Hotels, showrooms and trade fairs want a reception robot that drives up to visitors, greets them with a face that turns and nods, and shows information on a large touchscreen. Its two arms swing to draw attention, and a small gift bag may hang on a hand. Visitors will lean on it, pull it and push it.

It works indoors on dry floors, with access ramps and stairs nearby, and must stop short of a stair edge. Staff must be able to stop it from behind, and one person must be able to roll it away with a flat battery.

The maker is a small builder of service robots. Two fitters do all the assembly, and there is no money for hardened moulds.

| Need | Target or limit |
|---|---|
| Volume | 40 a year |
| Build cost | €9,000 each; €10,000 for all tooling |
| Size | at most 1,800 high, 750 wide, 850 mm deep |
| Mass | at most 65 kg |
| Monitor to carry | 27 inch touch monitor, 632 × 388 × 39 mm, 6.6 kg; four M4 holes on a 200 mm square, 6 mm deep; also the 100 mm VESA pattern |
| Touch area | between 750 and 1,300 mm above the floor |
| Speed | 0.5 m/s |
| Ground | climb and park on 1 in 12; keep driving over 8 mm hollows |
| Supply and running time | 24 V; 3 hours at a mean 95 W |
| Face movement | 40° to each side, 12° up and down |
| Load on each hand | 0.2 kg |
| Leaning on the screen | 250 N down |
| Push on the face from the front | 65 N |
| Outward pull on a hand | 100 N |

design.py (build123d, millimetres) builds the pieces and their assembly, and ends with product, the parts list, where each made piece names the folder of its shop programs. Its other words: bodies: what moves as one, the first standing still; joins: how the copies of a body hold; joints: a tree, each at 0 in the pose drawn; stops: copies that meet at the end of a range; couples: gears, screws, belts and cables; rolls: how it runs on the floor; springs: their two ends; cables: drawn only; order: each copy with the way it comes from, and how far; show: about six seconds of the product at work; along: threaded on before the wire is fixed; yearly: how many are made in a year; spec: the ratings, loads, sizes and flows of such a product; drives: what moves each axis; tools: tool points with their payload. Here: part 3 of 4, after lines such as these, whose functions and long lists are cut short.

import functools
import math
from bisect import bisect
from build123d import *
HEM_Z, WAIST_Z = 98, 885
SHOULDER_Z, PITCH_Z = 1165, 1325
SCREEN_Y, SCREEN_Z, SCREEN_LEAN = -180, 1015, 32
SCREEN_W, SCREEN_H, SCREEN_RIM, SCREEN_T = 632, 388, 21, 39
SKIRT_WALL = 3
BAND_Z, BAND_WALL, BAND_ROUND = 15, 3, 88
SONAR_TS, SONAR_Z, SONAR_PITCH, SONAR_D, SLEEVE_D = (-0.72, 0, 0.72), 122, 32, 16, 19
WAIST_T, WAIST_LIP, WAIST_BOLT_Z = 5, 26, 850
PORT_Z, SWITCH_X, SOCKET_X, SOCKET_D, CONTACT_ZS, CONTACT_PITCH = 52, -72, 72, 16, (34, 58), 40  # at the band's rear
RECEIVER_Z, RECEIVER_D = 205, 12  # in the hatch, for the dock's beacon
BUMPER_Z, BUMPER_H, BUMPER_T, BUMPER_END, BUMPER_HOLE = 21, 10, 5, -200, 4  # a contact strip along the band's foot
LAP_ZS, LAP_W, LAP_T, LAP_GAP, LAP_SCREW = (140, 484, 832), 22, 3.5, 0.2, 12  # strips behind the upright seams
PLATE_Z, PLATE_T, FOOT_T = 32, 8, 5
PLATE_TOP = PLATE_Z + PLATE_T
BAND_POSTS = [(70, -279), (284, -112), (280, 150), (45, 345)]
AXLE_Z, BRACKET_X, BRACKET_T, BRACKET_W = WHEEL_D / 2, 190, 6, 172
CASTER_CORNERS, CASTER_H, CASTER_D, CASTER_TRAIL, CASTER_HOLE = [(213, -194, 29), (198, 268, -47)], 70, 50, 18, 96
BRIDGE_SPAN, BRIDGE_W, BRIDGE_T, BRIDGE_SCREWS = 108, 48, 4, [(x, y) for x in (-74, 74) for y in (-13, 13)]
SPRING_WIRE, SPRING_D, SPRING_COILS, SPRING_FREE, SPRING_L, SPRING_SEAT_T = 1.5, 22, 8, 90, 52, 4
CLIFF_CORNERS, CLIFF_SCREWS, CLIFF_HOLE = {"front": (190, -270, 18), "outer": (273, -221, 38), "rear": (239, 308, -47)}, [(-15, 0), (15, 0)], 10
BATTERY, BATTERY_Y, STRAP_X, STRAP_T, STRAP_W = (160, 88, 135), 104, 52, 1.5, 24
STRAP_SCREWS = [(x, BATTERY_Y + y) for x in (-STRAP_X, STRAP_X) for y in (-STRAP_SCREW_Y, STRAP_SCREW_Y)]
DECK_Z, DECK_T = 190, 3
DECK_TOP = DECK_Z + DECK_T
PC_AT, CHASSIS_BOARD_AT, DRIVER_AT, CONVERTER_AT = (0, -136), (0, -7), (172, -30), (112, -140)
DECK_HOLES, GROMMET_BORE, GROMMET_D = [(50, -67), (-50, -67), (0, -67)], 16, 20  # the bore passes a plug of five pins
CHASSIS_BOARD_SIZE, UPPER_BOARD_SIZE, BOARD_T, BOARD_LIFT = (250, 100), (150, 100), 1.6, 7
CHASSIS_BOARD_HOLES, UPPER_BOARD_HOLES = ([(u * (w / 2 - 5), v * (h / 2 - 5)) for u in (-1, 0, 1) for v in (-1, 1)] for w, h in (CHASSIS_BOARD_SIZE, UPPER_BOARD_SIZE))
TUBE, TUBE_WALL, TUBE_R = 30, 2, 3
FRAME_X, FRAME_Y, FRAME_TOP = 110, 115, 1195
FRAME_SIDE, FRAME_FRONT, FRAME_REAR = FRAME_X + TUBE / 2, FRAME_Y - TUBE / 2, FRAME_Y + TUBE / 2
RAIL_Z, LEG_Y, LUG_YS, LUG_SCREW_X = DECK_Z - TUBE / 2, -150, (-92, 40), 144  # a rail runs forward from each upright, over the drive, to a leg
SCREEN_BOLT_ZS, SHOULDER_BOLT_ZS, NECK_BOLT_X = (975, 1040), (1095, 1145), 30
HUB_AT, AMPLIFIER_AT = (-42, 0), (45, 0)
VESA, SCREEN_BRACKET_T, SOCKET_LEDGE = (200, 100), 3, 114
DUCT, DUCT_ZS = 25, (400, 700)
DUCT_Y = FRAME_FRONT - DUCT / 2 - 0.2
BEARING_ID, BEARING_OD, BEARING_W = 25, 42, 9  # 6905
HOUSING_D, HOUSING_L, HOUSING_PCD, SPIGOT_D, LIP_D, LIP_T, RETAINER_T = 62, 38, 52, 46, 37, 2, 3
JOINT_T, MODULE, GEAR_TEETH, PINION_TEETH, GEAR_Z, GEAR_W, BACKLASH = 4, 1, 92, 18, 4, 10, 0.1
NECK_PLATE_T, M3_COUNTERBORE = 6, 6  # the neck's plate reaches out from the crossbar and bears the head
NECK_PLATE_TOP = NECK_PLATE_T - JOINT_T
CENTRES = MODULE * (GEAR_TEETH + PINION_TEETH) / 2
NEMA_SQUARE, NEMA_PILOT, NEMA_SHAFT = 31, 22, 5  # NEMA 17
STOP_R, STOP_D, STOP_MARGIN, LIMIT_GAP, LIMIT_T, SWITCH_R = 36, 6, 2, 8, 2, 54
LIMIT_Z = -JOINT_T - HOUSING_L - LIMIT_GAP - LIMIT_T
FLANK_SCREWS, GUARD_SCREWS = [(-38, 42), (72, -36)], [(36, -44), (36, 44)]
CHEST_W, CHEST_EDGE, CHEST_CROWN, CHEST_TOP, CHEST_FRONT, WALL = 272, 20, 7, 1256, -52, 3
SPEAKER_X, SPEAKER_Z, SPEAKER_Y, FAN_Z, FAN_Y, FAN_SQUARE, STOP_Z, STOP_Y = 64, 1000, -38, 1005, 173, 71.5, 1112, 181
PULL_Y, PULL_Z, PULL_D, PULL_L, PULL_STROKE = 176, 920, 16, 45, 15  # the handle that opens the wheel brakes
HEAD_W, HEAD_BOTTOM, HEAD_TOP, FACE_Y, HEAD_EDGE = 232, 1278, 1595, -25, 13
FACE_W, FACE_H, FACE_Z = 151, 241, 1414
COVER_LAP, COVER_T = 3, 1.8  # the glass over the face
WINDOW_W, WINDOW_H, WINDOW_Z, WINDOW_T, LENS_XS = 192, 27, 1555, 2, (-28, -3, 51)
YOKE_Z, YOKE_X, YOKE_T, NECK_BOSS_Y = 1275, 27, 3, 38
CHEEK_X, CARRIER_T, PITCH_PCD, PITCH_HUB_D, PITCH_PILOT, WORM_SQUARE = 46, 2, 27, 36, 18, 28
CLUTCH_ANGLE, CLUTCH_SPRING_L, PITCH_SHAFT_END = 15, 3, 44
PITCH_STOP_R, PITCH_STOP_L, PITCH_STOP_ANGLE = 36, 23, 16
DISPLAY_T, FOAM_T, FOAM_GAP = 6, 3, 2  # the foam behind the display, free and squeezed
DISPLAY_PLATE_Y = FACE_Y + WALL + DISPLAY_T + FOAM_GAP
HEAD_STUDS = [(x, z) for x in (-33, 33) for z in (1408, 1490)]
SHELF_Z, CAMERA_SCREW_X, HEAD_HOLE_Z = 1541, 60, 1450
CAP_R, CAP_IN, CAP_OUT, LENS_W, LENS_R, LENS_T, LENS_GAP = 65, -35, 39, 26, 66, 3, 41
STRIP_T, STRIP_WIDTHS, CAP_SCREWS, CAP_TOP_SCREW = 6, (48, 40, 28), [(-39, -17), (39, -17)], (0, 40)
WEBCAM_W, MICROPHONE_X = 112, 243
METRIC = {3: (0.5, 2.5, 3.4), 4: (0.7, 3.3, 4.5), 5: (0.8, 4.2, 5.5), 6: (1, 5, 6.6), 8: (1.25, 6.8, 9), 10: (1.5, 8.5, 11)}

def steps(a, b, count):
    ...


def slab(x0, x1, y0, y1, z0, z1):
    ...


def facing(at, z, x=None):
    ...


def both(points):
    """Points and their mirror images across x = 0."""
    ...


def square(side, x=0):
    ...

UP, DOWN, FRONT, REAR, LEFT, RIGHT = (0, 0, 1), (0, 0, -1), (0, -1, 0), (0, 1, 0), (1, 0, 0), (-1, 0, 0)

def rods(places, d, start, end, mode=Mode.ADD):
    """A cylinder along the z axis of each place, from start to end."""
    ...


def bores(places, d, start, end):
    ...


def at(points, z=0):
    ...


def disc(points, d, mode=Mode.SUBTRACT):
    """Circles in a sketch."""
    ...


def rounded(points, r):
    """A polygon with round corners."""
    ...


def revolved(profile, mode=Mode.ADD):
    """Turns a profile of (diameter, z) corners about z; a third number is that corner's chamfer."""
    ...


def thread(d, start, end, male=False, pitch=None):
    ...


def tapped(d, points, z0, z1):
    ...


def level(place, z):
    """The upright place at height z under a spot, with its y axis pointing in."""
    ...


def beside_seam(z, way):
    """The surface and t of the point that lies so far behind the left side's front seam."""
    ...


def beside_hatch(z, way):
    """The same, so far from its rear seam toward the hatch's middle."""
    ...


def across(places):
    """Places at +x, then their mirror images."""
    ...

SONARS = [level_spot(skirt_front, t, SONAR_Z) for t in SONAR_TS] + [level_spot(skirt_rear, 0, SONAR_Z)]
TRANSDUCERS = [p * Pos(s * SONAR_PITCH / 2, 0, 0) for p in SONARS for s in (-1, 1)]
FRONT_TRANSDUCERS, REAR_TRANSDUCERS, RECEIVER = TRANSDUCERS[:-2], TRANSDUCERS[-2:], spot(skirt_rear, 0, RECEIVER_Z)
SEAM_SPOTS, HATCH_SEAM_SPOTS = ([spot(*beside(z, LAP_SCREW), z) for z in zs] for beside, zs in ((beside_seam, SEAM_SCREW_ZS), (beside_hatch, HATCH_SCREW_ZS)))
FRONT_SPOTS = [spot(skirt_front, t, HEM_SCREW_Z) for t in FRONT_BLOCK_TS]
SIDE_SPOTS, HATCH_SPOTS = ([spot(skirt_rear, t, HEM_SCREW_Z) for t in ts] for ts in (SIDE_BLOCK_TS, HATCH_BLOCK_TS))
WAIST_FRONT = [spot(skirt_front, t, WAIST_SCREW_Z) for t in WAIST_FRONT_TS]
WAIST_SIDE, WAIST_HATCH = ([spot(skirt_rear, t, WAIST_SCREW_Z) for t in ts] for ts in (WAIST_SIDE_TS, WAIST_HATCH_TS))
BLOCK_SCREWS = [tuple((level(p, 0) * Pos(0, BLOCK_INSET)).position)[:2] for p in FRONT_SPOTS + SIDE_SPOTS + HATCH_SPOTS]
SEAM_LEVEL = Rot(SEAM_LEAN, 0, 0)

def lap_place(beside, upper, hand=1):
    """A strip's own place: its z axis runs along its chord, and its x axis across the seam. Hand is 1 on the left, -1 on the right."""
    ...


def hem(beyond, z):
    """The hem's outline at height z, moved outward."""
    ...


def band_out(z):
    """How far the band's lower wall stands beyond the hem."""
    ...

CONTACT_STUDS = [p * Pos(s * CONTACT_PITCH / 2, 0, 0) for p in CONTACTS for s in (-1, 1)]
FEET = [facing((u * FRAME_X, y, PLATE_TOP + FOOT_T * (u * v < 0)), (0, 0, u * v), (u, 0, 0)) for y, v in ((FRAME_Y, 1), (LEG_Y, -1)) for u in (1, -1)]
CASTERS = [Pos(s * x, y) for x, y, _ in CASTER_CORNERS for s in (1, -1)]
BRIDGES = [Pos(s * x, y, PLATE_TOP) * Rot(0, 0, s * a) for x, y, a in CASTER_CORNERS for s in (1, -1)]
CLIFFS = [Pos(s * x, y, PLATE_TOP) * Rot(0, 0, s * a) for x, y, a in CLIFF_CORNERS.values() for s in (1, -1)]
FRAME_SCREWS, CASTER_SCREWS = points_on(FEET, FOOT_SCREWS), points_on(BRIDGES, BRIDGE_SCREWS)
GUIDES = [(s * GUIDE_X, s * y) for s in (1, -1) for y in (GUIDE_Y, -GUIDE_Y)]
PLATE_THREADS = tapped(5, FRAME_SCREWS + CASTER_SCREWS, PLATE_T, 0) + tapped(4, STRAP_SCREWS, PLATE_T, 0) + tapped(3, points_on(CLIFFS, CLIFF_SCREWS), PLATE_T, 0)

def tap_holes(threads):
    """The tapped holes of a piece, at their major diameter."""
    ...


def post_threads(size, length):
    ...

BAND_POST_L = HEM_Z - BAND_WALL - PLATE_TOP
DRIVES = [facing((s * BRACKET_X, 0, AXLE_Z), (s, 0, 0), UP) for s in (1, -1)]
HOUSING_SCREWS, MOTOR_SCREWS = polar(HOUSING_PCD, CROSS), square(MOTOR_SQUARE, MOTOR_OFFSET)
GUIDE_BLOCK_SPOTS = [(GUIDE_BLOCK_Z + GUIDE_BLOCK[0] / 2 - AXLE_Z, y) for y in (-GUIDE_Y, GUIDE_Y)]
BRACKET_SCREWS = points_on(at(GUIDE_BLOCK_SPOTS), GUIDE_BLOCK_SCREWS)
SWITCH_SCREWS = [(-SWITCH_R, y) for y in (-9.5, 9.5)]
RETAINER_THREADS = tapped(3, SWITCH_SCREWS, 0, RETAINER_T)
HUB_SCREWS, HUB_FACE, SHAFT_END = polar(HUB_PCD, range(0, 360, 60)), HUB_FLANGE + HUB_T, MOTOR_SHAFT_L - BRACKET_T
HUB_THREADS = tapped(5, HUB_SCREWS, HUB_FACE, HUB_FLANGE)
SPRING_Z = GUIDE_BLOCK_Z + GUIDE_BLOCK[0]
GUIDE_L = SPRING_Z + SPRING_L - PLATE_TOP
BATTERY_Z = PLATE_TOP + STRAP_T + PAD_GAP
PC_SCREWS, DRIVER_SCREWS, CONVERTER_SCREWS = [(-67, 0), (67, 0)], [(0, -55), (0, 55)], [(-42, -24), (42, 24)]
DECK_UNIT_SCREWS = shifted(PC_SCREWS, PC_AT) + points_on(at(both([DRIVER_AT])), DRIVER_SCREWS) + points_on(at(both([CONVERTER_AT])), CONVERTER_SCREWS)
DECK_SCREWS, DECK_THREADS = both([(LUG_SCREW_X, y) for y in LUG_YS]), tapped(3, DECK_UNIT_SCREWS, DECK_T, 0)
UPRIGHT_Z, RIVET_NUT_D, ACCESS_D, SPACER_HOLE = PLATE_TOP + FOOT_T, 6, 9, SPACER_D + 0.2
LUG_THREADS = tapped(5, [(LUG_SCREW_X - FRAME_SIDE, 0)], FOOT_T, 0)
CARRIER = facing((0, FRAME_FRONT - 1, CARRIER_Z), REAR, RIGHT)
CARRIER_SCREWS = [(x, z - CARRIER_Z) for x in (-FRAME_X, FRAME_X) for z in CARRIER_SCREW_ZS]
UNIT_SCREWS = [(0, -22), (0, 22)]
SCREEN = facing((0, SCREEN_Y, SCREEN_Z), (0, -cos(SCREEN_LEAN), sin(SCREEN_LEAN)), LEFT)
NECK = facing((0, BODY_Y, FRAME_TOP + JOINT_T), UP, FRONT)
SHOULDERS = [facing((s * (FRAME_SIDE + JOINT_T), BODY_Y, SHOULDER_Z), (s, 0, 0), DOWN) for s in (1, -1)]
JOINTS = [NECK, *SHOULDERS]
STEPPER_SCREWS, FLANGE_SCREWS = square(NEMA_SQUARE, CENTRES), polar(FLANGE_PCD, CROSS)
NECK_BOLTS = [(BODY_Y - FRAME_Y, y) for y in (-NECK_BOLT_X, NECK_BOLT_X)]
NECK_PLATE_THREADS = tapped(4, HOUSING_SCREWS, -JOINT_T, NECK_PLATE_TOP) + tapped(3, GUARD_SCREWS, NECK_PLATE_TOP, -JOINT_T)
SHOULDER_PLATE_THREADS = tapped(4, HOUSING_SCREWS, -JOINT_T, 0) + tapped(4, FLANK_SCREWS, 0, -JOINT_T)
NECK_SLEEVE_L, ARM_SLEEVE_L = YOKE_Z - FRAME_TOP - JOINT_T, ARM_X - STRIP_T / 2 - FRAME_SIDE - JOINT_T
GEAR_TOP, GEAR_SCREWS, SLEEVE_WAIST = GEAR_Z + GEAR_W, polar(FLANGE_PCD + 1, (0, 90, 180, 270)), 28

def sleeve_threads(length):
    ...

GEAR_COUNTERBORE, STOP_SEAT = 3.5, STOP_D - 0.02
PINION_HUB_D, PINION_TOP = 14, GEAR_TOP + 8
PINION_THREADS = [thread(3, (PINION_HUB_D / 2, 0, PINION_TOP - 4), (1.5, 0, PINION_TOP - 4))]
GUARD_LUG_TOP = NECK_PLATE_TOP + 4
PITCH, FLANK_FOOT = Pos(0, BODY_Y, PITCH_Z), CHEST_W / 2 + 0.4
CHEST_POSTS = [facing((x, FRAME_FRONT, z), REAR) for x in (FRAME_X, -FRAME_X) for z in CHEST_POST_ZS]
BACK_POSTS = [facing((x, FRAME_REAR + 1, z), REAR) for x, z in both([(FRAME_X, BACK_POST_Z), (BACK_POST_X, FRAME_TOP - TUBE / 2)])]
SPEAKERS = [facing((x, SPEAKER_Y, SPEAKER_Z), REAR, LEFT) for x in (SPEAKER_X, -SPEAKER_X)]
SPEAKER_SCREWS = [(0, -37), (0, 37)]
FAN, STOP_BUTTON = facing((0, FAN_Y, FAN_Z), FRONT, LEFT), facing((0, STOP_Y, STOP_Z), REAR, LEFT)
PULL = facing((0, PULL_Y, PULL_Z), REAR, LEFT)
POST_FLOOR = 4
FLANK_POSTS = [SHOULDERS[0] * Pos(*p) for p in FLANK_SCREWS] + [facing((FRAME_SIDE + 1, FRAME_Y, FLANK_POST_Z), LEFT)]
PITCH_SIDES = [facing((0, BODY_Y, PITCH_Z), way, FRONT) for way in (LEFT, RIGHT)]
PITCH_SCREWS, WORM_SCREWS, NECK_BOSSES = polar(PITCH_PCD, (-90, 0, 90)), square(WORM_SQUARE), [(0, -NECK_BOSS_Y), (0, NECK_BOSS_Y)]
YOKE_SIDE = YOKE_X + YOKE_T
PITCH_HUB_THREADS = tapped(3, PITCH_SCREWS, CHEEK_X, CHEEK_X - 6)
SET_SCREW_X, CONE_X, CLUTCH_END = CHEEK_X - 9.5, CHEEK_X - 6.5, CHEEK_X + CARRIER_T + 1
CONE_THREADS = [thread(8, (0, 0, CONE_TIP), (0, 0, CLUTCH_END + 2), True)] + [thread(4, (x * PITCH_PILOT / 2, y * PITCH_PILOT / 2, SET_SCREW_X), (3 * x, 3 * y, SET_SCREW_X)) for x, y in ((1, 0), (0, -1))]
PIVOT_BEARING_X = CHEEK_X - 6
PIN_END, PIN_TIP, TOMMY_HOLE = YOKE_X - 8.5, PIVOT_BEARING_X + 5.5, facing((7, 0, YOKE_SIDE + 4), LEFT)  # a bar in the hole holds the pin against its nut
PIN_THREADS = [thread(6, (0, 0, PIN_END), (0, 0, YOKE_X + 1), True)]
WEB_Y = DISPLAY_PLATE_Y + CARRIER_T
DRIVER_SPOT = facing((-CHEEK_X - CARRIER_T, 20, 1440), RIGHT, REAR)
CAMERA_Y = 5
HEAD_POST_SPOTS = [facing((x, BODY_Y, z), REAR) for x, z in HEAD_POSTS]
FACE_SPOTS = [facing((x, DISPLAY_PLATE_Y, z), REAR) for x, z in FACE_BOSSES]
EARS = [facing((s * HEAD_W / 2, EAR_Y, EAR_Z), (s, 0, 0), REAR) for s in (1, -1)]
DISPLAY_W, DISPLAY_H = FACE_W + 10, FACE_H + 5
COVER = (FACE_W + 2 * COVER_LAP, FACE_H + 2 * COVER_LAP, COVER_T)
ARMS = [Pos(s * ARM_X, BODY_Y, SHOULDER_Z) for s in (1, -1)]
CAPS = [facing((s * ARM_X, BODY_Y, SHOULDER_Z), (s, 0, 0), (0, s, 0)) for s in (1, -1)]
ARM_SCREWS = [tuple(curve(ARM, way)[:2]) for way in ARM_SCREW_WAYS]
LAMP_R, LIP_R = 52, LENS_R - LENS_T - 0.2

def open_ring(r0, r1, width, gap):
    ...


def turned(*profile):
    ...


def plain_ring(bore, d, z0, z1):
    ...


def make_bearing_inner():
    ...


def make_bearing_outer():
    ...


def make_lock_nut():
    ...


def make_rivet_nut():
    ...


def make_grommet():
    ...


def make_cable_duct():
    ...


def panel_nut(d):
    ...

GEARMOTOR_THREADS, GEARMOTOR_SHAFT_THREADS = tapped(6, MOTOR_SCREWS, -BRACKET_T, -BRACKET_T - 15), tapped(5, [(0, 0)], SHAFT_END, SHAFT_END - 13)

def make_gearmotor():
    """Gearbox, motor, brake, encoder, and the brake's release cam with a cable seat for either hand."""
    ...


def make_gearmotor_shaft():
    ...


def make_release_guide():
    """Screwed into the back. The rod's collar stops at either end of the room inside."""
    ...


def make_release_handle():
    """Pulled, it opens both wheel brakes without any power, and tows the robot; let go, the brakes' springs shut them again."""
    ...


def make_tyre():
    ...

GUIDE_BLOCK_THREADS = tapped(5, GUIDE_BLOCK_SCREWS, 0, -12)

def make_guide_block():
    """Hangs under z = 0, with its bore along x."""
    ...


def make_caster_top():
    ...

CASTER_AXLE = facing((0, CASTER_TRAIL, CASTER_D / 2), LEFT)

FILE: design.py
def make_caster_fork():
    with BuildPart() as part:
        with BuildSketch(Plane.YZ):
            add(rounded([(-14, CASTER_H - 12), (CASTER_TRAIL - 5, CASTER_D / 2 - 8), (CASTER_TRAIL + 9, CASTER_D / 2 - 8), (15, CASTER_H - 12)], 1))
        extrude(amount=13, both=True)
        add(slab(-10.5, 10.5, -40, 60, 0, CASTER_H - 13), mode=Mode.SUBTRACT)
        rods([Location()], 42, CASTER_H - 14, CASTER_H - 6.05)
        bores([Location()], 12.1, CASTER_H - 15, CASTER_H)
        rods([CASTER_AXLE], 6, -15, 15)
    return part.part


def make_caster_wheel():
    return turned((6.1, -10.3), (CASTER_D, -10.3, 3), (CASTER_D, 10.3, 3), (6.1, 10.3))


def unit_threads(screws):
    return tapped(3, screws, 0, 7)


def unit(size, screws, r=3, fins=0, sockets=(), ears=False):
    """A boxed unit that stands on z = 0, with sockets in its top, and tapped holes in its floor or ears that are screwed down from above."""
    with BuildPart() as part:
        with BuildSketch():
            RectangleRounded(*size[:2], r)
        extrude(amount=size[2])
        if fins:
            with Locations((0, 0, size[2])), GridLocations(size[0] / (fins + 1), 0, fins, 1):
                Box(size[0] / (fins + 1) / 2, size[1] / 2.5, 8, mode=Mode.SUBTRACT)
        for x, y in sockets:
            add(slab(x - 6, x + 6, y - 4, y + 4, size[2], size[2] + SOCKET_H))
        if ears:
            with BuildSketch():
                SlotCenterPoint((0, 0), screws[0], 10)
                disc(screws, METRIC[3][2])
            extrude(amount=EAR_T)
        elif screws:
            tap_holes(unit_threads(screws))
    return part.part


SOCKET_H, EAR_T = 3, 3
CLIFF = (20, 16, 14)
PC, DRIVER, CONVERTER, HUB, AMPLIFIER, DISPLAY_DRIVER = (120, 110, 48), (60, 96, 26), (70, 70, 28), (68, 60, 16), (56, 60, 16), (34, 56, 10)
PC_SOCKETS, DRIVER_SOCKETS, CONVERTER_SOCKETS = [(x, 42) for x in (-50, -30, -10, 10, 30, 50)], [(0, -38), (0, 26), (0, 38)], [(-14, 24), (14, 24), (-14, -24), (14, -24)]
HUB_SOCKETS, AMPLIFIER_SOCKETS = [(x, y) for y in (-22, 22) for x in (-24, -8, 8, 24)], [(x, y) for y in (-22, 22) for x in (-14, 14)]
BATTERY_SOCKETS, DISPLAY_SOCKETS = [(-20, -25)], [(0, y) for y in (-18, 0, 18)]


def make_stepper(brake=False):
    with BuildPart() as part:
        Box(42.3, 42.3, 60, align=(Align.CENTER, Align.CENTER, Align.MAX))
        chamfer(part.edges().filter_by(Axis.Z), 4)
        rods([Location()], NEMA_PILOT, 0, 2)
        add(slab(20, 27, -8, 8, -58, -48))
        if brake:
            rods([Location()], 40, -88, -60)
        bores([Location()], NEMA_SHAFT + 0.1, -55, 2)
        tap_holes(STEPPER_THREADS)
    return part.part


STEPPER_THREADS = tapped(3, square(NEMA_SQUARE), 0, -5.5)


def flat_shaft(d, z0, z1, flat_from, way):
    with BuildPart() as part:
        revolved([(0, z0), (d, z0), (d, z1, 0.3), (0, z1)])
        add(slab(*sorted((way * (d / 2 - 0.5), way * d)), -d, d, flat_from, z1), mode=Mode.SUBTRACT)
    return part.part


def make_stepper_shaft():
    return flat_shaft(NEMA_SHAFT, -54.9, 25, 8, 1)


def make_limit_switch():
    with BuildPart() as part:
        add([slab(-SWITCH_R - 4, -SWITCH_R + 4, -13, 13, 0, 2), slab(-SWITCH_R - 4, -SWITCH_R + 14, -4, 4, 0, 12)])
        add(slab(-SWITCH_R + 5, 0, -5, 5, 3.5, 8.5), mode=Mode.SUBTRACT)
        bores(at(SWITCH_SCREWS), 3.2, 0, 2)
    return part.part


SENSOR_D, MAGNET_T = 20, 2.5


def make_pitch_sensor():
    """Rides on the head carrier, and reads the magnet on the pivot pin: the head's true angle, whatever the clutch has slipped."""
    with BuildPart() as part:
        with BuildSketch():
            SlotCenterPoint((0, 0), PITCH_SCREWS[0], 7)
            disc(PITCH_SCREWS[::2], METRIC[3][2])
        extrude(amount=2)
        rods([Location()], SENSOR_D, 0, 9)
        bores([Location()], 9, 0, 1)
    return part.part


WORM_THREADS = [thread(4, (YOKE_X, y, z), (YOKE_X - 9, y, z)) for y, z in WORM_SCREWS]


def make_pitch_gearmotor():
    with BuildPart() as part:
        add(slab(YOKE_X - 42, YOKE_X - 1, -21, 21, 27, 67))
        chamfer(part.edges().filter_by(Axis.Z), 4)
        add(slab(YOKE_X - 43, YOKE_X, -22, 22, -22, 27))
        add(slab(-2, 14, 20, 27, 55, 65))
        rods([facing((0, 0, 0), LEFT)], 11.8, YOKE_X, YOKE_X + 2)
        bores([facing((0, 0, 0), LEFT)], 8.1, -10, YOKE_X + 2)
        tap_holes(WORM_THREADS)
    return part.part


SCREEN_THREADS = tapped(4, square(VESA[0]), -SCREEN_T, -SCREEN_T + 6)
PICTURE = (588, 332)
GLASS_LAP, GLASS_ROOM = 5, 1.5
SCREEN_INSETS, SCREEN_VENT_D, SCREEN_VENT_PITCH = (12, 50), 4, 12  # where the back's slope begins and ends
SCREEN_VENTS = ((1, 20, 18), (-1, 140, 9))  # top and bottom: the first hole from the middle, and the holes in a row on each side of it
SCREEN_KEYS, SCREEN_SOCKETS = [(225, y) for y in range(-95, -14, 20)], [(-90, 36), (-50, 30), (-16, 9), (0, 15), (18, 12)]  # sockets: x and width


def screen_vents():
    """Three rows on the sloping top and bottom of the back."""
    (near, far), rise = SCREEN_INSETS, SCREEN_T - SCREEN_RIM
    return [facing((s * (start + k * SCREEN_VENT_PITCH), way * (SCREEN_H / 2 - near - u * (far - near)), -SCREEN_RIM - u * rise), (0, way * rise, near - far))
            for way, start, count in SCREEN_VENTS for k in range(count) for u in (0.3, 0.5, 0.7) for s in (1, -1)]


def pane(margin, z0, z1):
    x, y = (size / 2 + margin for size in PICTURE)
    return slab(-x, x, -y, y, z0, z1)


def make_touchscreen():
    with BuildPart() as part:
        with BuildSketch():
            RectangleRounded(SCREEN_W, SCREEN_H, 4)
        extrude(amount=-SCREEN_RIM)
        chamfer(part.edges().group_by(Axis.Z)[-1], 1)
        for z, inset in zip((-SCREEN_RIM, -SCREEN_T), SCREEN_INSETS):
            with BuildSketch(Plane.XY.offset(z)):
                Rectangle(SCREEN_W - 2 * inset, SCREEN_H - 2 * inset)
        loft()
        add([pane(0, -1, 0), pane(GLASS_LAP + GLASS_ROOM, -6, -1)], mode=Mode.SUBTRACT)
        add(slab(-120, 120, -SCREEN_H, -SOCKET_LEDGE, -SCREEN_T, -SCREEN_RIM), mode=Mode.SUBTRACT)
        add([slab(x - w / 2, x + w / 2, -SOCKET_LEDGE, 4 - SOCKET_LEDGE, -34, -26) for x, w in SCREEN_SOCKETS], mode=Mode.SUBTRACT)
        bores(screen_vents(), SCREEN_VENT_D, -2, 1)
        rods(at(SCREEN_KEYS), 7, -SCREEN_T - 1, -SCREEN_T)
        x, y = SCREEN_W / 2 - SCREEN_INSETS[0] / 2, SCREEN_H / 2 - SCREEN_INSETS[0] / 2
        bores(at(both([(x, -145), (x, 0), (x, 145), (230, y), (70, y), (230, -y), (70, -y)])), 5, -SCREEN_RIM, 2 - SCREEN_RIM)  # the case's sunk screws
        tap_holes(SCREEN_THREADS)
    return part.part


def make_screen_glass():
    with BuildPart() as part:
        add(pane(GLASS_LAP, -4.5, -2))
    return part.part


def make_screen_gasket():
    with BuildPart() as part:
        add(pane(GLASS_LAP + GLASS_ROOM, -6, -1))
        add([pane(0, -6, -1), pane(GLASS_LAP, -4.25, -2.25)], mode=Mode.SUBTRACT)
    return part.part


# Upright, on the screen's top front edge
PERCH = facing((SCREEN * Pos(0, SCREEN_H / 2)).position, UP, LEFT)


def screen_clip(width):
    with BuildPart() as clip:
        add(slab(-width / 2, width / 2, -9, 3, -SCREEN_RIM - 3, 2))
        add([slab(-width, width, -10, 0, -SCREEN_RIM, 0), slab(-width, width, -10, -4, -1, 3)], mode=Mode.SUBTRACT)
    add(Rot(90 - SCREEN_LEAN, 0, 0) * clip.part)


def make_webcam():
    with BuildPart() as part:
        for x, high, deep in ((-WEBCAM_W / 2, 12, 12), (-WEBCAM_W / 2 + 5, 18, 18), (-34, 22, 24), (34, 22, 24), (WEBCAM_W / 2 - 5, 18, 18), (WEBCAM_W / 2, 12, 12)):
            with BuildSketch(Plane.YZ.offset(x)), Locations((15 - deep / 2, 1 + high / 2)):
                RectangleRounded(deep, high, 4)
        loft(ruled=True)
        with BuildSketch(Plane.XZ.offset(4)), Locations((0, 12)):
            RectangleRounded(66, 20, 6)
        extrude(amount=6.5)
        bores([facing((0, -10.5, 12), REAR)], 14, 0, 1)
        bores([facing((0, -10.5, 12), REAR)], 7, 0, 3)
        bores([facing((s * x, (x - 34) * 6 / 17 - 9, z), (s * 6, -17, 0)) for s in (1, -1) for x in (39, 42, 45, 48) for z in (7.5, 10.5, 13.5)], 1.6, -1, 1)  # the microphones' grilles
        screen_clip(44)
    return part.part


def make_microphone():
    with BuildPart() as part:
        with BuildSketch(Plane.XZ):
            with Locations((0, 23)):
                Circle(12.5)
            Ellipse(22, 13)
            with Locations((20, 21)):
                Rectangle(40, 40, mode=Mode.INTERSECT)
        revolve(axis=Axis.Z)
        screen_clip(30)
    return part.part


CAMERA_THREADS = tapped(3, both([(CAMERA_SCREW_X, CAMERA_Y)]), SHELF_Z, SHELF_Z + 7)


def make_depth_camera():
    with BuildPart() as part:
        with BuildSketch(Plane.XZ.offset(-FACE_Y - 6)), Locations((0, SHELF_Z + 13)):
            RectangleRounded(180, 26, 8)
        extrude(amount=-33)
        rods([facing((x, FACE_Y + 6, WINDOW_Z), FRONT) for x in LENS_XS], 10, 0, 3)
        tap_holes(CAMERA_THREADS)
    return part.part

def make_sonar():
    cans = at(both([(SONAR_PITCH / 2, 0)]))
    with BuildPart() as part:
        add([slab(-25, 25, -10, 10, -13.6, -12), slab(-6, 6, -3, 3, -20, -13.6)])
        rods(cans, SONAR_D, -12, 3)
        bores(cans, SONAR_D - 5, 1, 3)
    return part.part


def make_speaker():
    with BuildPart() as part:
        with BuildSketch():
            SlotOverall(84, 12, rotation=90)
            Circle(33)
            disc(SPEAKER_SCREWS, METRIC[3][2])
        extrude(amount=3)
        revolved([(0, 3), (62, 3), (36, 16), (36, 30), (0, 30)])
        revolved([(0, 0), (56, 0), (20, 10), (0, 7)], Mode.SUBTRACT)
    return part.part


def make_fan():
    with BuildPart() as part:
        with BuildSketch():
            RectangleRounded(80, 80, 4)
            Circle(38, mode=Mode.SUBTRACT)
            disc(square(FAN_SQUARE), METRIC[4][2])
        extrude(amount=25)
        rods([Location()], 30, 0, 23)
        add([slab(-39, 39, -2, 2, 0, 2), slab(-2, 2, -39, 39, 0, 2)])
        add([Rot(0, 0, a) * Pos(25, 0, 13) * Rot(40, 0, 0) * slab(-14, 10.5, -10, 10, -0.6, 0.6) for a in steps(0, 360, 7)[:-1]])
    return part.part


def make_bumper():
    low, high = BUMPER_Z - BUMPER_H / 2, BUMPER_Z + BUMPER_H / 2
    with BuildPart() as part:
        add(Solid.make_loft([hem(band_out(z) + out, z) for z, out in ((low, BUMPER_T - 2), (low + 2, BUMPER_T), (high - 2, BUMPER_T), (high, BUMPER_T - 2))], ruled=True))
        add(Solid.make_loft([hem(band_out(z) + 0.1, z) for z in (low - 1, high + 1)], ruled=True), mode=Mode.SUBTRACT)
        split(bisect_by=Plane.XZ.offset(-BUMPER_END))
    return part.part


def make_charging_contact():
    with BuildPart() as part:
        with BuildSketch():
            SlotOverall(CONTACT_PITCH + 24, 9)
        extrude(amount=4)
        fillet(part.edges().group_by(Axis.Z)[-1], 2.5)
        rods(at(both([(CONTACT_PITCH / 2, 0)])), 4, -12, 0)
    return part.part


# ================================================================ Where each copy stands
FLIP = Rot(180, 0, 0)
HOUSINGS = [j * Pos(0, 0, -JOINT_T) * FLIP for j in JOINTS]
MOTOR_AXES = [j * Pos(CENTRES, 0) for j in JOINTS]
PINIONS = [m * Rot(0, 0, 180 / PINION_TEETH) for m in MOTOR_AXES]
BLOCKS = [level(p, HEM_Z) for p in FRONT_SPOTS + SIDE_SPOTS + HATCH_SPOTS]
SHELL_SPOTS = WAIST_FRONT + SIDE_SPOTS + WAIST_SIDE + HATCH_SPOTS + WAIST_HATCH
LAP_SPOTS = across(SEAM_SPOTS) + across(HATCH_SEAM_SPOTS)
CHASSIS_BOARD, UPPER_BOARD = Pos(*CHASSIS_BOARD_AT, DECK_TOP + BOARD_LIFT), CARRIER * Pos(0, 0, BOARD_LIFT)
FRAME_BOLTS = ([NECK * Pos(*p, NECK_PLATE_TOP) for p in NECK_BOLTS] + [facing((s * (FRAME_SIDE + JOINT_T), FRAME_Y, z), (s, 0, 0)) for s in (1, -1) for z in SHOULDER_BOLT_ZS]
               + [facing((s * (FRAME_SIDE + SCREEN_BRACKET_T), FRAME_Y, z), (s, 0, 0)) for s in (1, -1) for z in SCREEN_BOLT_ZS])
FRAME_NUTS = [p * Pos(0, 0, -TUBE - t) * FLIP for p, t in zip(FRAME_BOLTS, [NECK_PLATE_T] * 2 + [JOINT_T] * 4 + [SCREEN_BRACKET_T] * 4)]
PITCH_STOP = PITCH_SIDES[1] * Pos(0, PITCH_STOP_R)
WAIST_BOLTS = [facing((x, FRAME_REAR + 6, WAIST_BOLT_Z), REAR) for x in (FRAME_X, -FRAME_X)]
ARM_BOSSES = [arm * facing((0, y, z), (-s, 0, 0)) for arm, s in zip(ARMS, (1, -1)) for y, z in ARM_SCREWS]
SMALL_UNITS = [CARRIER * Pos(*p, -DECK_T) * Rot(0, 180, 0) for p in (HUB_AT, AMPLIFIER_AT)]
HERE = [Location()]


def on(places, points=((0, 0),), z=0, flip=False):
    """Each point on each place."""
    return [p * Pos(x, y, z) * (FLIP if flip else Location()) for p in places for x, y in points]


BOARD_HOLES = on([CHASSIS_BOARD], CHASSIS_BOARD_HOLES) + on([UPPER_BOARD], UPPER_BOARD_HOLES)
PITCH_SENSOR = PITCH_SIDES[1] * Pos(0, 0, CHEEK_X + CARRIER_T)
GREEN, WHITE, BLACK, BLACK_POWDER, ZINC, ALUMINIUM = "#74ae14 paint", "#f0eee8 paint", "black plastic", "dark grey paint", "zinc steel", "aluminium"
STEEL, BAR, SHEET_ALUMINIUM, BAR_ALUMINIUM = "mild steel S235", "steel C45", "aluminium 5052-H32", "aluminium 6061-T6"
SEAM_STRIPS, HATCH_STRIPS = ([f"{side} {half} {seam} strip" for side in ("Left", "Right") for half in ("lower", "upper")] for seam in ("seam", "hatch"))

# Made pieces: material, finish, threads and the place of each copy
MADE = {
    "Skirt front": ("ABS", GREEN, [], [SEAM_LEVEL.inverse()]),
    "Left skirt side": ("ABS", WHITE, [], HERE),
    "Right skirt side": ("ABS", WHITE, [], HERE),
    "Hatch": ("ABS", GREEN, [], HERE),
    **{name: ("PA12", "grey plastic", [], [lap_place(beside, "upper" in name, 1 if "Left" in name else -1)]) for names, beside in ((SEAM_STRIPS, beside_seam), (HATCH_STRIPS, beside_hatch)) for name in names},
    "Front panel": ("ABS", "#f0eee8 plastic", [], HERE),
    "Base band": ("ABS", "#0c0c0e plastic", [], HERE),
    "Front block": ("PA12", "grey plastic", [], BLOCKS[:2]),
    "Side block": ("PA12", "grey plastic", [], BLOCKS[2:6]),
    "Hatch block": ("PA12", "grey plastic", [], BLOCKS[6:]),
    "Waist cover": ("PA12", WHITE, [], HERE),
    "Base plate": (BAR_ALUMINIUM, ALUMINIUM, PLATE_THREADS, [Pos(0, 0, PLATE_Z)]),
    "Band post": (BAR_ALUMINIUM, ALUMINIUM, post_threads(5, BAND_POST_L), at(both(BAND_POSTS), PLATE_TOP)),
    "Motor bracket": (BAR_ALUMINIUM, ALUMINIUM, [], DRIVES),
    "Bearing housing": (BAR_ALUMINIUM, ALUMINIUM, [], HOUSINGS),
    "Outer spacer": (BAR_ALUMINIUM, ALUMINIUM, [], on(HOUSINGS, z=LIP_T + BEARING_W)),
    "Inner spacer": (BAR_ALUMINIUM, ALUMINIUM, [], on(HOUSINGS, z=LIP_T + BEARING_W)),
    "Limit spacer": (BAR_ALUMINIUM, ALUMINIUM, [], on(HOUSINGS, z=HOUSING_L)),
    "Wheel retainer": (STEEL, ZINC, [], on(DRIVES, z=SHAFT_END)),
    "Joint retainer": (STEEL, ZINC, RETAINER_THREADS, on(HOUSINGS, z=HOUSING_L)),
    "Wheel hub": (BAR, "blackened steel", HUB_THREADS, DRIVES),
    "Wheel rim": (BAR_ALUMINIUM, ALUMINIUM, [], DRIVES),
    "Caster bridge": (STEEL, ZINC, [], BRIDGES),
    "Guide post": ("hardened shaft steel", "steel", post_threads(6, GUIDE_L), at(GUIDES, PLATE_TOP)),
    "Guide spacer": (BAR_ALUMINIUM, ALUMINIUM, [], at(GUIDES, PLATE_TOP)),
    "Wheel spring": ("spring steel", "blackened steel", [], at(GUIDES, SPRING_Z)),
    "Spring cap": (BAR_ALUMINIUM, ALUMINIUM, [], at(GUIDES, SPRING_Z + SPRING_L)),
    "Battery tray": (STEEL, ZINC, [], [Pos(0, BATTERY_Y, PLATE_TOP)]),
    "Battery strap": (STEEL, ZINC, [], [Pos(x, BATTERY_Y, PLATE_TOP + STRAP_T) * Rot(0, 0, 90) for x in (STRAP_X, -STRAP_X)]),
    "Battery pad": ("foam", "black foam", [], [Pos(0, BATTERY_Y, PLATE_TOP + STRAP_T)]),
    "Deck": (SHEET_ALUMINIUM, ALUMINIUM, DECK_THREADS, [Pos(0, 0, DECK_Z)]),
    "Chassis board": ("FR4", "green plastic", [], [CHASSIS_BOARD]),
    "Upper board": ("FR4", "green plastic", [], [UPPER_BOARD]),
    "Left upright": (STEEL, BLACK_POWDER, [], [Pos(FRAME_X, FRAME_Y)]),
    "Right upright": (STEEL, BLACK_POWDER, [], [Pos(-FRAME_X, FRAME_Y)]),
    "Crossbar": (STEEL, BLACK_POWDER, [], [Pos(0, FRAME_Y, FRAME_TOP - TUBE / 2)]),
    "Rail": (STEEL, BLACK_POWDER, [], at(both([(FRAME_X, 0)]), RAIL_Z)),
    "Leg": (STEEL, BLACK_POWDER, [], at(both([(FRAME_X, LEG_Y)]))),
    "Frame foot": (STEEL, BLACK_POWDER, [], FEET),
    "Frame lug": (STEEL, BLACK_POWDER, LUG_THREADS, [facing((s * FRAME_SIDE, y, DECK_Z - FOOT_T), UP, (s, 0, 0)) for s in (1, -1) for y in LUG_YS]),
    "Crush tube": (STEEL, BLACK_POWDER, [], on(FRAME_NUTS, flip=True)),
    "Board carrier": (SHEET_ALUMINIUM, ALUMINIUM, [], [CARRIER]),
    "Screen plate": (STEEL, BLACK_POWDER, [], on([SCREEN], z=-SCREEN_T)),
    "Screen cheek": (STEEL, BLACK_POWDER, [], on([SCREEN * Plane.YZ.location], z=FRAME_SIDE) + on([SCREEN * Plane.YZ.location], z=-FRAME_SIDE - SCREEN_BRACKET_T)),
    "Neck plate": ("steel S355", ZINC, NECK_PLATE_THREADS, [NECK]),
    "Shoulder plate": (STEEL, ZINC, SHOULDER_PLATE_THREADS, [SHOULDERS[0], Pos(-2 * FRAME_SIDE - JOINT_T, 0) * SHOULDERS[0]]),
    "Neck sleeve": (BAR_ALUMINIUM, ALUMINIUM, sleeve_threads(NECK_SLEEVE_L), [NECK]),
    "Shoulder sleeve": (BAR_ALUMINIUM, ALUMINIUM, sleeve_threads(ARM_SLEEVE_L), SHOULDERS),
    "Gear": (BAR_ALUMINIUM, ALUMINIUM, [], JOINTS),
    "Pinion": ("brass C360", "brass", PINION_THREADS, PINIONS),
    "Limit plate": (STEEL, ZINC, [], on(JOINTS, z=LIMIT_Z)),
    "Gear guard": ("PA12", "grey plastic", [], [NECK]),
    "Chest": ("PA12", GREEN, [], HERE),
    "Back": ("PA12", GREEN, [], HERE),
    "Left flank": ("PA12", WHITE, [], HERE),
    "Right flank": ("PA12", WHITE, [], HERE),
    "Yoke": (STEEL, ZINC, [], [PITCH]),
    "Yoke cheek": (STEEL, ZINC, [], on([PITCH * Plane.YZ.location], z=-YOKE_SIDE)),
    "Neck cover": ("PA12", WHITE, [], [PITCH]),
    "Clutch cone": (BAR, "blackened steel", CONE_THREADS, PITCH_SIDES[:1]),
    "Clutch hub": ("phosphor bronze", "bronze", PITCH_HUB_THREADS, PITCH_SIDES[:1]),
    "Stop sleeve": (STEEL, ZINC, [], on([PITCH_STOP], z=YOKE_SIDE)),
    "Pitch bearing hub": (BAR_ALUMINIUM, ALUMINIUM, PITCH_HUB_THREADS, PITCH_SIDES[1:]),
    "Pivot pin": (BAR, "blackened steel", PIN_THREADS, PITCH_SIDES[1:]),
    "Head carrier": (SHEET_ALUMINIUM, ALUMINIUM, [], HERE),
    "Display plate": (SHEET_ALUMINIUM, ALUMINIUM, [], HERE),
    "Display pad": ("foam", "black foam", [], [facing((0, DISPLAY_PLATE_Y, FACE_Z), FRONT, LEFT)]),
    "Head front": ("PA12", WHITE, [], HERE),
    "Head rear": ("PA12", WHITE, [], HERE),
    "Ear cap": ("PA12", GREEN, [], EARS),
    "Sensor window": ("acrylic", "#141214 plastic", [], [facing((0, FACE_Y + WINDOW_T, WINDOW_Z), FRONT, LEFT)]),
    "Left arm outer": ("PA12", WHITE, [], ARMS[:1]),
    "Left arm inner": ("PA12", WHITE, [], ARMS[:1]),
    "Right arm outer": ("PA12", WHITE, [], ARMS[1:]),
    "Right arm inner": ("PA12", WHITE, [], ARMS[1:]),
    "Arm strip": (BAR_ALUMINIUM, ALUMINIUM, [], [arm * Plane.YZ.location for arm in ARMS]),
    "Inner cap": ("PA12", GREEN, [], CAPS),
    "Outer cap": ("PA12", GREEN, [], CAPS),
    "Light lens": ("acrylic", "#d2ffe4 plastic", [], CAPS),
}

# Standard parts: designation and places
STANDARD = {
    "Base screw": ("ISO4762 M5x16", at(CASTER_SCREWS, PLATE_TOP + BRIDGE_T) + at(FRAME_SCREWS, UPRIGHT_Z)),
    "Gearmotor screw": ("ISO7380 M6x16", on(DRIVES, MOTOR_SCREWS)),
    "Bracket screw": ("ISO7380 M5x16", on(DRIVES, BRACKET_SCREWS)),
    "Housing screw": ("ISO4762 M4x45", on(HOUSINGS, HOUSING_SCREWS, HOUSING_L + RETAINER_T)),
    "End screw": ("ISO4762 M5x12", on(DRIVES, z=SHAFT_END + RETAINER_T)),
    "Rim screw": ("ISO4762 M5x16", on(DRIVES, HUB_SCREWS, SHAFT_END + RETAINER_T)),
    "Caster nut": ("ISO10511 M10", on(CASTERS, z=CASTER_H + BRIDGE_T)),
    "Guide screw": ("ISO4762 M6x16", on(HERE, GUIDES, PLATE_Z, True)),
    "Spring cap screw": ("ISO7380 M6x12", at(GUIDES, SPRING_Z + SPRING_L + SPRING_SEAT_T)),
    "Cliff screw": ("ISO4762 M3x10", on(CLIFFS, CLIFF_SCREWS, EAR_T)),
    "Strap screw": ("ISO4762 M4x10", at(STRAP_SCREWS, PLATE_TOP + 2 * STRAP_T)),
    "Post screw": ("ISO4762 M5x16", on(HERE, both(BAND_POSTS), PLATE_Z, True)),
    "Band screw": ("ISO7380 M5x12", at(both(BAND_POSTS), HEM_Z)),
    "Deck screw": ("ISO7380 M5x10", at(DECK_SCREWS, DECK_TOP)),
    "Block screw": ("ISO7380 M4x10", on(HERE, BLOCK_SCREWS, HEM_Z - BAND_WALL, True)),
    "Block insert": ("INSERT M4x6", on(HERE, BLOCK_SCREWS, HEM_Z, True)),
    "Shell screw": ("ISO7380 M4x10", on(SHELL_SPOTS, z=0.05)),
    "Shell insert": ("INSERT M4x6", on(SHELL_SPOTS, z=-SKIRT_WALL - 0.15)),
    "Seam screw": ("ISO7380 M4x10", on(LAP_SPOTS, z=0.05)),
    "Seam insert": ("INSERT M4x6", on(LAP_SPOTS, z=-SKIRT_WALL - LAP_GAP - 0.1)),
    "Contact nut": ("ISO4032 M4", on(CONTACT_STUDS, z=-BAND_WALL - 0.45, flip=True)),
    "Unit screw": ("ISO4762 M3x8", at(DECK_UNIT_SCREWS, DECK_TOP + EAR_T) + on(SMALL_UNITS, UNIT_SCREWS, -DECK_T, True) + on([DRIVER_SPOT], UNIT_SCREWS, -CARRIER_T, True)),
    "Standoff": ("STANDOFF M3x10", on(BOARD_HOLES, z=-BOARD_LIFT - DECK_T)),
    "Board screw": ("ISO7045 M3x6", on(BOARD_HOLES, z=BOARD_T)),
    "Waist bolt": ("ISO4762 M5x50", WAIST_BOLTS),
    "Waist nut": ("ISO10511 M5", on(WAIST_BOLTS, z=-TUBE - 12, flip=True)),
    "Carrier screw": ("ISO7380 M4x12", on([CARRIER], CARRIER_SCREWS, -DECK_T, True)),
    "Frame bolt": ("ISO4762 M6x45", FRAME_BOLTS),
    "Frame nut": ("ISO10511 M6", FRAME_NUTS),
    "Screen screw": ("ISO4762 M4x8", on([SCREEN], square(VESA[0]), -SCREEN_T - SCREEN_BRACKET_T, True)),
    "Stepper screw": ("ISO4762 M3x8", on(JOINTS, STEPPER_SCREWS)),
    "Pinion screw": ("ISO4026 M3x5", [p * facing((PINION_HUB_D / 2, 0, PINION_TOP - 4), LEFT) for p in PINIONS]),
    "Gear screw": ("ISO4762 M3x12", on(JOINTS, GEAR_SCREWS, GEAR_Z + GEAR_COUNTERBORE, True)),
    "Switch screw": ("ISO4762 M3x6", on(HOUSINGS, SWITCH_SCREWS, HOUSING_L + RETAINER_T + 2)),
    "Guard screw": ("ISO4762 M3x8", on([NECK], GUARD_SCREWS, GUARD_LUG_TOP)),
    "Flange screw": ("ISO4762 M4x12", on([NECK], FLANGE_SCREWS, NECK_SLEEVE_L + YOKE_T) + on(SHOULDERS, FLANGE_SCREWS, ARM_SLEEVE_L + STRIP_T)),
    "Chest screw": ("ISO4762 M4x8", on(CHEST_POSTS, z=TUBE_WALL)),
    "Chest insert": ("INSERT M4x6", CHEST_POSTS),
    "Back screw": ("ISO4762 M4x12", on(BACK_POSTS, z=POST_FLOOR)),
    "Flank screw": ("ISO4762 M4x8", on(across(FLANK_POSTS[:2]), z=POST_FLOOR)),
    "Lower flank screw": ("ISO4762 M4x12", on(across(FLANK_POSTS[2:]), z=POST_FLOOR)),
    "Speaker screw": ("ISO4762 M3x8", on(SPEAKERS, SPEAKER_SCREWS, 3)),
    "Speaker insert": ("INSERT M3x5", on(SPEAKERS, SPEAKER_SCREWS)),
    "Fan screw": ("ISO4762 M4x30", on([FAN], square(FAN_SQUARE), 25)),
    "Fan insert": ("INSERT M4x6", on([FAN], square(FAN_SQUARE))),
    "Neck cover screw": ("ISO4762 M4x8", on([PITCH], NECK_BOSSES, YOKE_Z - PITCH_Z + YOKE_T)),
    "Neck cover insert": ("INSERT M4x6", on([PITCH], NECK_BOSSES, YOKE_Z - PITCH_Z)),
    "Yoke nut": ("ISO10511 M6", on([PITCH_SIDES[1], PITCH_STOP], z=YOKE_X, flip=True)),
    "Stop screw": ("ISO4762 M6x35", on([PITCH_STOP], z=YOKE_SIDE + PITCH_STOP_L)),
    "Clutch nut": ("ISO10511 M8", on(PITCH_SIDES[:1], z=CLUTCH_END + CLUTCH_SPRING_L)),
    "Worm box screw": ("ISO7380 M4x10", on(PITCH_SIDES[:1], WORM_SCREWS, YOKE_SIDE)),
    "Cone screw": ("ISO4026 M4x5", [PITCH_SIDES[0] * facing((8.5, 0, SET_SCREW_X), LEFT), PITCH_SIDES[0] * facing((0, -9, SET_SCREW_X), FRONT)]),
    "Pitch hub screw": ("ISO4762 M3x8", on(PITCH_SIDES[:1], PITCH_SCREWS, CHEEK_X + CARRIER_T) + on([PITCH_SENSOR], PITCH_SCREWS[1:2])),
    "Sensor screw": ("ISO4762 M3x10", on([PITCH_SENSOR], PITCH_SCREWS[::2], 2)),
    "Head stud": ("STUD M4x10", [facing((x, DISPLAY_PLATE_Y, z), REAR) for x, z in HEAD_STUDS]),
    "Head nut": ("ISO10511 M4", [facing((x, WEB_Y + CARRIER_T, z), REAR) for x, z in HEAD_STUDS]),
    "Face screw": ("ISO4762 M3x8", on(FACE_SPOTS, z=CARRIER_T)),
    "Face insert": ("INSERT M3x5", FACE_SPOTS),
    "Camera screw": ("ISO4762 M3x8", on(HERE, both([(CAMERA_SCREW_X, CAMERA_Y)]), SHELF_Z - CARRIER_T, True)),
    "Head screw": ("ISO4762 M4x10", on(HEAD_POST_SPOTS, z=POST_FLOOR)),
    "Head insert": ("INSERT M4x6", HEAD_POST_SPOTS),
    "Arm screw": ("ISO4762 M3x16", on(ARM_BOSSES, z=STRIP_T / 2 + POST_FLOOR)),
    "Arm insert": ("INSERT M3x5", on(ARM_BOSSES, z=-STRIP_T / 2)),
    "Cap screw": ("ISO4762 M3x16", on(CAPS, CAP_SCREWS, STRIP_T / 2 + POST_FLOOR)),
    "Inner cap screw": ("ISO4762 M3x12", on(CAPS, [CAP_TOP_SCREW], STRIP_T / 2)),
    "Cap insert": ("INSERT M3x5", on(CAPS, CAP_SCREWS + [CAP_TOP_SCREW], -STRIP_T / 2)),
}

BEARINGS = [h * Pos(0, 0, z) for h in HOUSINGS for z in (LIP_T, HOUSING_L - BEARING_W)]
BEARING_NAME, CASTER_NAME = "ball bearing 6905-2RS 25x42x9", "swivel castor 50 mm with M10 stem, 60 kg"
GEARMOTOR_NAME = "brushless motor 24 V 60 W 3000 rpm with 50:1 gearbox for 450 N radial, spring-applied brake 24 V 0.1 N m with hand release, Hall sensors and encoder"
PULL_NAME = "brake release pull handle M16, stroke 15, 40 N, with twin Bowden cable"
STEPPER_NAME, WORM_NAME = "stepper motor NEMA 17 x 60, 0.65 N m, 1.5 A", "stepper motor NEMA 17, 0.4 N m, 1.5 A, with 40:1 worm gearbox"
BRAKE_STEPPER_NAME = STEPPER_NAME + ", with spring-applied brake 24 V 0.5 N m"
SCREEN_NAME = "27 inch touch monitor 12 V 30 W"
PANEL_THREAD = lambda d, z0, z1, male: [thread(d, (0, 0, z0), (0, 0, z1), male, 1)]

# Bought units: name, material, finish, grams, threads, shape and places
BOUGHT = {
    "Bearing inner": (BEARING_NAME, "steel", "steel", 16, [], make_bearing_inner, BEARINGS),
    "Bearing outer": (BEARING_NAME, "steel", "steel", 26, [], make_bearing_outer, BEARINGS),
    "Pivot bearing inner": ("BEARING 688", None, None, None, [], lambda: plain_ring(8, 10.6, 0, 5), on(PITCH_SIDES[1:], z=PIVOT_BEARING_X)),
    "Pivot bearing outer": ("BEARING 688", None, None, None, [], lambda: plain_ring(10.8, 16, 0, 5), on(PITCH_SIDES[1:], z=PIVOT_BEARING_X)),
    "Lock nut": ("bearing lock nut KM5 M25x1.5", "steel", "blackened steel", 25, [thread(BEARING_ID, (0, 0, 0), (0, 0, 7), pitch=1.5)], make_lock_nut, on(JOINTS, z=LIMIT_Z, flip=True)),
    "Stop pin": ("hardened dowel pin ISO 8734 6 x 16", "steel", "steel", 3.5, [], lambda: turned((0, 0), (STOP_D, 0, 0.6), (STOP_D, 16, 0.6), (0, 16)), on(JOINTS, [(-STOP_R, 0)], 1 - JOINT_T)),
    "Disc springs": ("disc spring stack, 3 x DIN 2093 16 x 8.2 x 0.8", "steel", "blackened steel", 3, [], lambda: plain_ring(8.2, 16, 0, CLUTCH_SPRING_L), on(PITCH_SIDES[:1], z=CLUTCH_END)),
    "Rivet nut": ("blind rivet nut M4, flat head", "steel", ZINC, 1.5, tapped(4, [(0, 0)], 1, -10), make_rivet_nut, on([CARRIER], CARRIER_SCREWS, 1, True) + on(BACK_POSTS + across(FLANK_POSTS[2:]), z=-1)),
    "Grommet": ("rubber grommet 16 x 20", "rubber", "black rubber", 2, [], make_grommet, at(DECK_HOLES, DECK_Z)),
    "Cable duct": ("slotted PVC wiring duct 25 x 25, self-adhesive", "plastic", "grey plastic", 55, [], make_cable_duct, at(both([(FRAME_X, DUCT_Y)]), DUCT_ZS[0])),
    "Gearmotor": (GEARMOTOR_NAME, "aluminium", "#2b3f8c paint", 2120, GEARMOTOR_THREADS, make_gearmotor, DRIVES),
    "Gearmotor shaft": (GEARMOTOR_NAME, "steel", "steel", 86, GEARMOTOR_SHAFT_THREADS, make_gearmotor_shaft, DRIVES),
    "Tyre": ("solid rubber tyre 160 x 130 x 36", "rubber", "black rubber", 280, [], make_tyre, DRIVES),
    "Guide block": ("linear ball bearing block SC12LUU", "aluminium", ALUMINIUM, 205, GUIDE_BLOCK_THREADS, make_guide_block, on(DRIVES, GUIDE_BLOCK_SPOTS, -BRACKET_T)),
    "Caster top": (CASTER_NAME, "steel", ZINC, 60, [thread(10, (0, 0, CASTER_H + 20), (0, 0, CASTER_H), True)], make_caster_top, CASTERS),
    "Caster fork": (CASTER_NAME, "steel", ZINC, 80, [], make_caster_fork, CASTERS),
    "Caster wheel": (CASTER_NAME, "rubber", "grey rubber", 45, [], make_caster_wheel, [c * CASTER_AXLE for c in CASTERS]),
    "Battery": ("lithium battery pack 24 V 15 Ah with protection board and thermistor", "plastic", "#1f66c8 plastic", 3400, [], lambda: unit(BATTERY, [], 5, sockets=BATTERY_SOCKETS), [Pos(0, BATTERY_Y, BATTERY_Z)]),
    "Computer": ("mini PC 12 V 25 W with two HDMI outputs and Wi-Fi", "aluminium", BLACK, 650, [], lambda: unit(PC, PC_SCREWS, 10, 9, PC_SOCKETS, True), at([PC_AT], DECK_TOP)),
    "Wheel driver": ("brushless motor driver 24 V 8 A with enable input", "aluminium", "blackened steel", 200, [], lambda: unit(DRIVER, DRIVER_SCREWS, 2, 6, DRIVER_SOCKETS, True), at(both([DRIVER_AT]), DECK_TOP)),
    "Logic converter": ("DC-DC converter 24 V to 5 V 5 A", "aluminium", ALUMINIUM, 150, [], lambda: unit(CONVERTER, CONVERTER_SCREWS, 4, 7, CONVERTER_SOCKETS, True), at([CONVERTER_AT], DECK_TOP)),
    "Main converter": ("DC-DC converter 24 V to 12 V 10 A", "aluminium", ALUMINIUM, 250, [], lambda: unit(CONVERTER, CONVERTER_SCREWS, 4, 7, CONVERTER_SOCKETS, True), at(both([CONVERTER_AT])[1:], DECK_TOP)),

    "USB hub": ("USB hub 5 V, 6 ports", "plastic", BLACK, 60, unit_threads(UNIT_SCREWS), lambda: unit(HUB, UNIT_SCREWS, sockets=HUB_SOCKETS), SMALL_UNITS[:1]),
    "Amplifier": ("audio amplifier 12 V 2 x 5 W", "aluminium", ALUMINIUM, 60, unit_threads(UNIT_SCREWS), lambda: unit(AMPLIFIER, UNIT_SCREWS, sockets=AMPLIFIER_SOCKETS), SMALL_UNITS[1:]),
    "Display driver": ("HDMI to LVDS display driver 12 V, with micro-HDMI socket", "plastic", "green plastic", 25, unit_threads(UNIT_SCREWS), lambda: unit(DISPLAY_DRIVER, UNIT_SCREWS, sockets=DISPLAY_SOCKETS), [DRIVER_SPOT]),
    "Stepper": (STEPPER_NAME, "steel", "blackened steel", 468, STEPPER_THREADS, make_stepper, on(MOTOR_AXES[:1], z=-JOINT_T)),
    "Stepper shaft": (STEPPER_NAME, "steel", "steel", 12, [], make_stepper_shaft, on(PINIONS[:1], z=-JOINT_T)),
    "Brake stepper": (BRAKE_STEPPER_NAME, "steel", "blackened steel", 648, STEPPER_THREADS, lambda: make_stepper(True), on(MOTOR_AXES[1:], z=-JOINT_T)),
    "Brake stepper shaft": (BRAKE_STEPPER_NAME, "steel", "steel", 12, [], make_stepper_shaft, on(PINIONS[1:], z=-JOINT_T)),
    "Limit switch": ("slotted optical limit switch 5 V", "plastic", BLACK, 4, [], make_limit_switch, on(HOUSINGS, z=HOUSING_L + RETAINER_T)),
    "Pitch gearmotor": (WORM_NAME, "aluminium", "blackened steel", 478, WORM_THREADS, make_pitch_gearmotor, [PITCH]),
    "Pitch shaft": (WORM_NAME, "steel", "steel", 22, [], lambda: flat_shaft(8, -9.9, PITCH_SHAFT_END, YOKE_SIDE + 2, 1), PITCH_SIDES[:1]),
    "Pitch sensor": ("magnetic absolute angle sensor AS5600 5 V, analogue output", "plastic", BLACK, 5, [], make_pitch_sensor, [PITCH_SENSOR]),
    "Sensor magnet": ("diametric magnet 6 x 2.5", "steel", "chrome", 0.5, [], lambda: turned((0, 0), (6, 0), (6, MAGNET_T), (0, MAGNET_T)), on(PITCH_SIDES[1:], z=PIN_TIP)),
    "Touchscreen": (SCREEN_NAME, "plastic", "#101012 plastic", 5200, SCREEN_THREADS, make_touchscreen, [SCREEN]),
    "Screen glass": (SCREEN_NAME, "glass", "#c6d0d4 plastic", 1400, [], make_screen_glass, [SCREEN]),
    "Screen gasket": (SCREEN_NAME, "rubber", "black rubber", 30, [], make_screen_gasket, [SCREEN]),
    "Webcam": ("USB webcam 2 megapixels with screen clip", "plastic", "#1c1c20 plastic", 160, [], make_webcam, [PERCH]),
    "Microphone": ("USB microphone with screen clip", "plastic", "#101012 plastic", 40, [], make_microphone, [Pos(MICROPHONE_X, 0) * PERCH]),
    "Face display": ("LCD panel 11.2 inch 16:10, 5 W", "glass", "#4a4e52 plastic", 330, [], lambda: unit((DISPLAY_W, DISPLAY_H, DISPLAY_T), [], 1), [facing((0, FACE_Y + WALL + DISPLAY_T, FACE_Z), FRONT, LEFT)]),
    "Face glass": ("toughened cover glass 157 x 247 x 1.8", "glass", "clear", 175, [], lambda: unit(COVER, [], 1), [facing((0, FACE_Y + COVER_T, FACE_Z), FRONT, LEFT)]),
    "Depth camera": ("USB depth camera 2.5 W, 0.8 to 3.5 m, with micro-USB socket", "plastic", BLACK, 170, CAMERA_THREADS, make_depth_camera, HERE),
    "Sonar": ("ultrasonic range sensor 5 V 40 kHz, 2 m, analogue output", "aluminium", ALUMINIUM, 10, [], make_sonar, SONARS),
    "Sonar sleeve": ("rubber sleeve 16 x 19", "rubber", "black rubber", 0.6, [], lambda: plain_ring(SONAR_D - 0.4, SLEEVE_D + 0.4, -6, 1.5), TRANSDUCERS),
    "Cliff sensor": ("infrared cliff sensor 5 V, 20 to 100 mm", "plastic", BLACK, 6, [], lambda: unit(CLIFF, CLIFF_SCREWS, 2, 0, [(0, 0)], True), CLIFFS),
    "Bumper": ("safety edge contact strip 10 x 5 with end resistor, 24 V, self-adhesive", "rubber", "black rubber", 35, [], make_bumper, HERE),
    "Dock receiver": ("infrared dock beacon receiver 5 V 38 kHz, M12", "plastic", BLACK, 5, PANEL_THREAD(RECEIVER_D, -10, 0, True),
                      lambda: turned((0, -15), (10, -15), (10, -10), (RECEIVER_D, -10), (RECEIVER_D, 0), (16, 0), (16, 2, 0.5), (10, 2), (10, 6, 2), (0, 6)), on([RECEIVER], z=0.05)),
    "Dock receiver nut": ("panel nut M12x1", "brass", "chrome", 2, PANEL_THREAD(RECEIVER_D, 0, 3, False), lambda: panel_nut(RECEIVER_D), on([RECEIVER], z=-SKIRT_WALL - 0.15, flip=True)),
    "Speaker": ("loudspeaker 66 mm 4 ohm 5 W", "steel", "blackened steel", 110, [], make_speaker, SPEAKERS),
    "Fan": ("fan 80 x 25, 12 V 1.5 W", "plastic", BLACK, 75, [], make_fan, [FAN]),
    "Lamp strip": ("LED strip 12 V 2 W, green", "plastic", "#7dffb0 plastic", 6, [], lambda: open_ring(LAMP_R + 0.05, LAMP_R + 2, 10, LENS_GAP + 12), CAPS),
    "Stop button": ("emergency stop switch 22 mm, latching, three NC contacts", "plastic", "red plastic", 45, PANEL_THREAD(22, -14, 0, True),
                    lambda: turned((0, -38), (20, -38), (20, -14), (22, -14), (22, 0), (30, 0), (30, 8, 1), (20, 8), (20, 14), (40, 14, 1), (40, 24, 3), (0, 26)), [STOP_BUTTON]),
    "Stop button nut": ("panel nut M22x1", "plastic", BLACK, 2, PANEL_THREAD(22, 0, 3, False), lambda: panel_nut(22), on([STOP_BUTTON], z=-4, flip=True)),
    "Release guide": (PULL_NAME, "steel", ZINC, 45, PANEL_THREAD(PULL_D, -12, 0, True), make_release_guide, [PULL]),
    "Release handle": (PULL_NAME, "steel", BLACK, 30, [], make_release_handle, [PULL]),
    "Release guide nut": ("panel nut M16x1", "brass", "chrome", 3, PANEL_THREAD(PULL_D, 0, 3, False), lambda: panel_nut(PULL_D), on([PULL], z=-4, flip=True)),
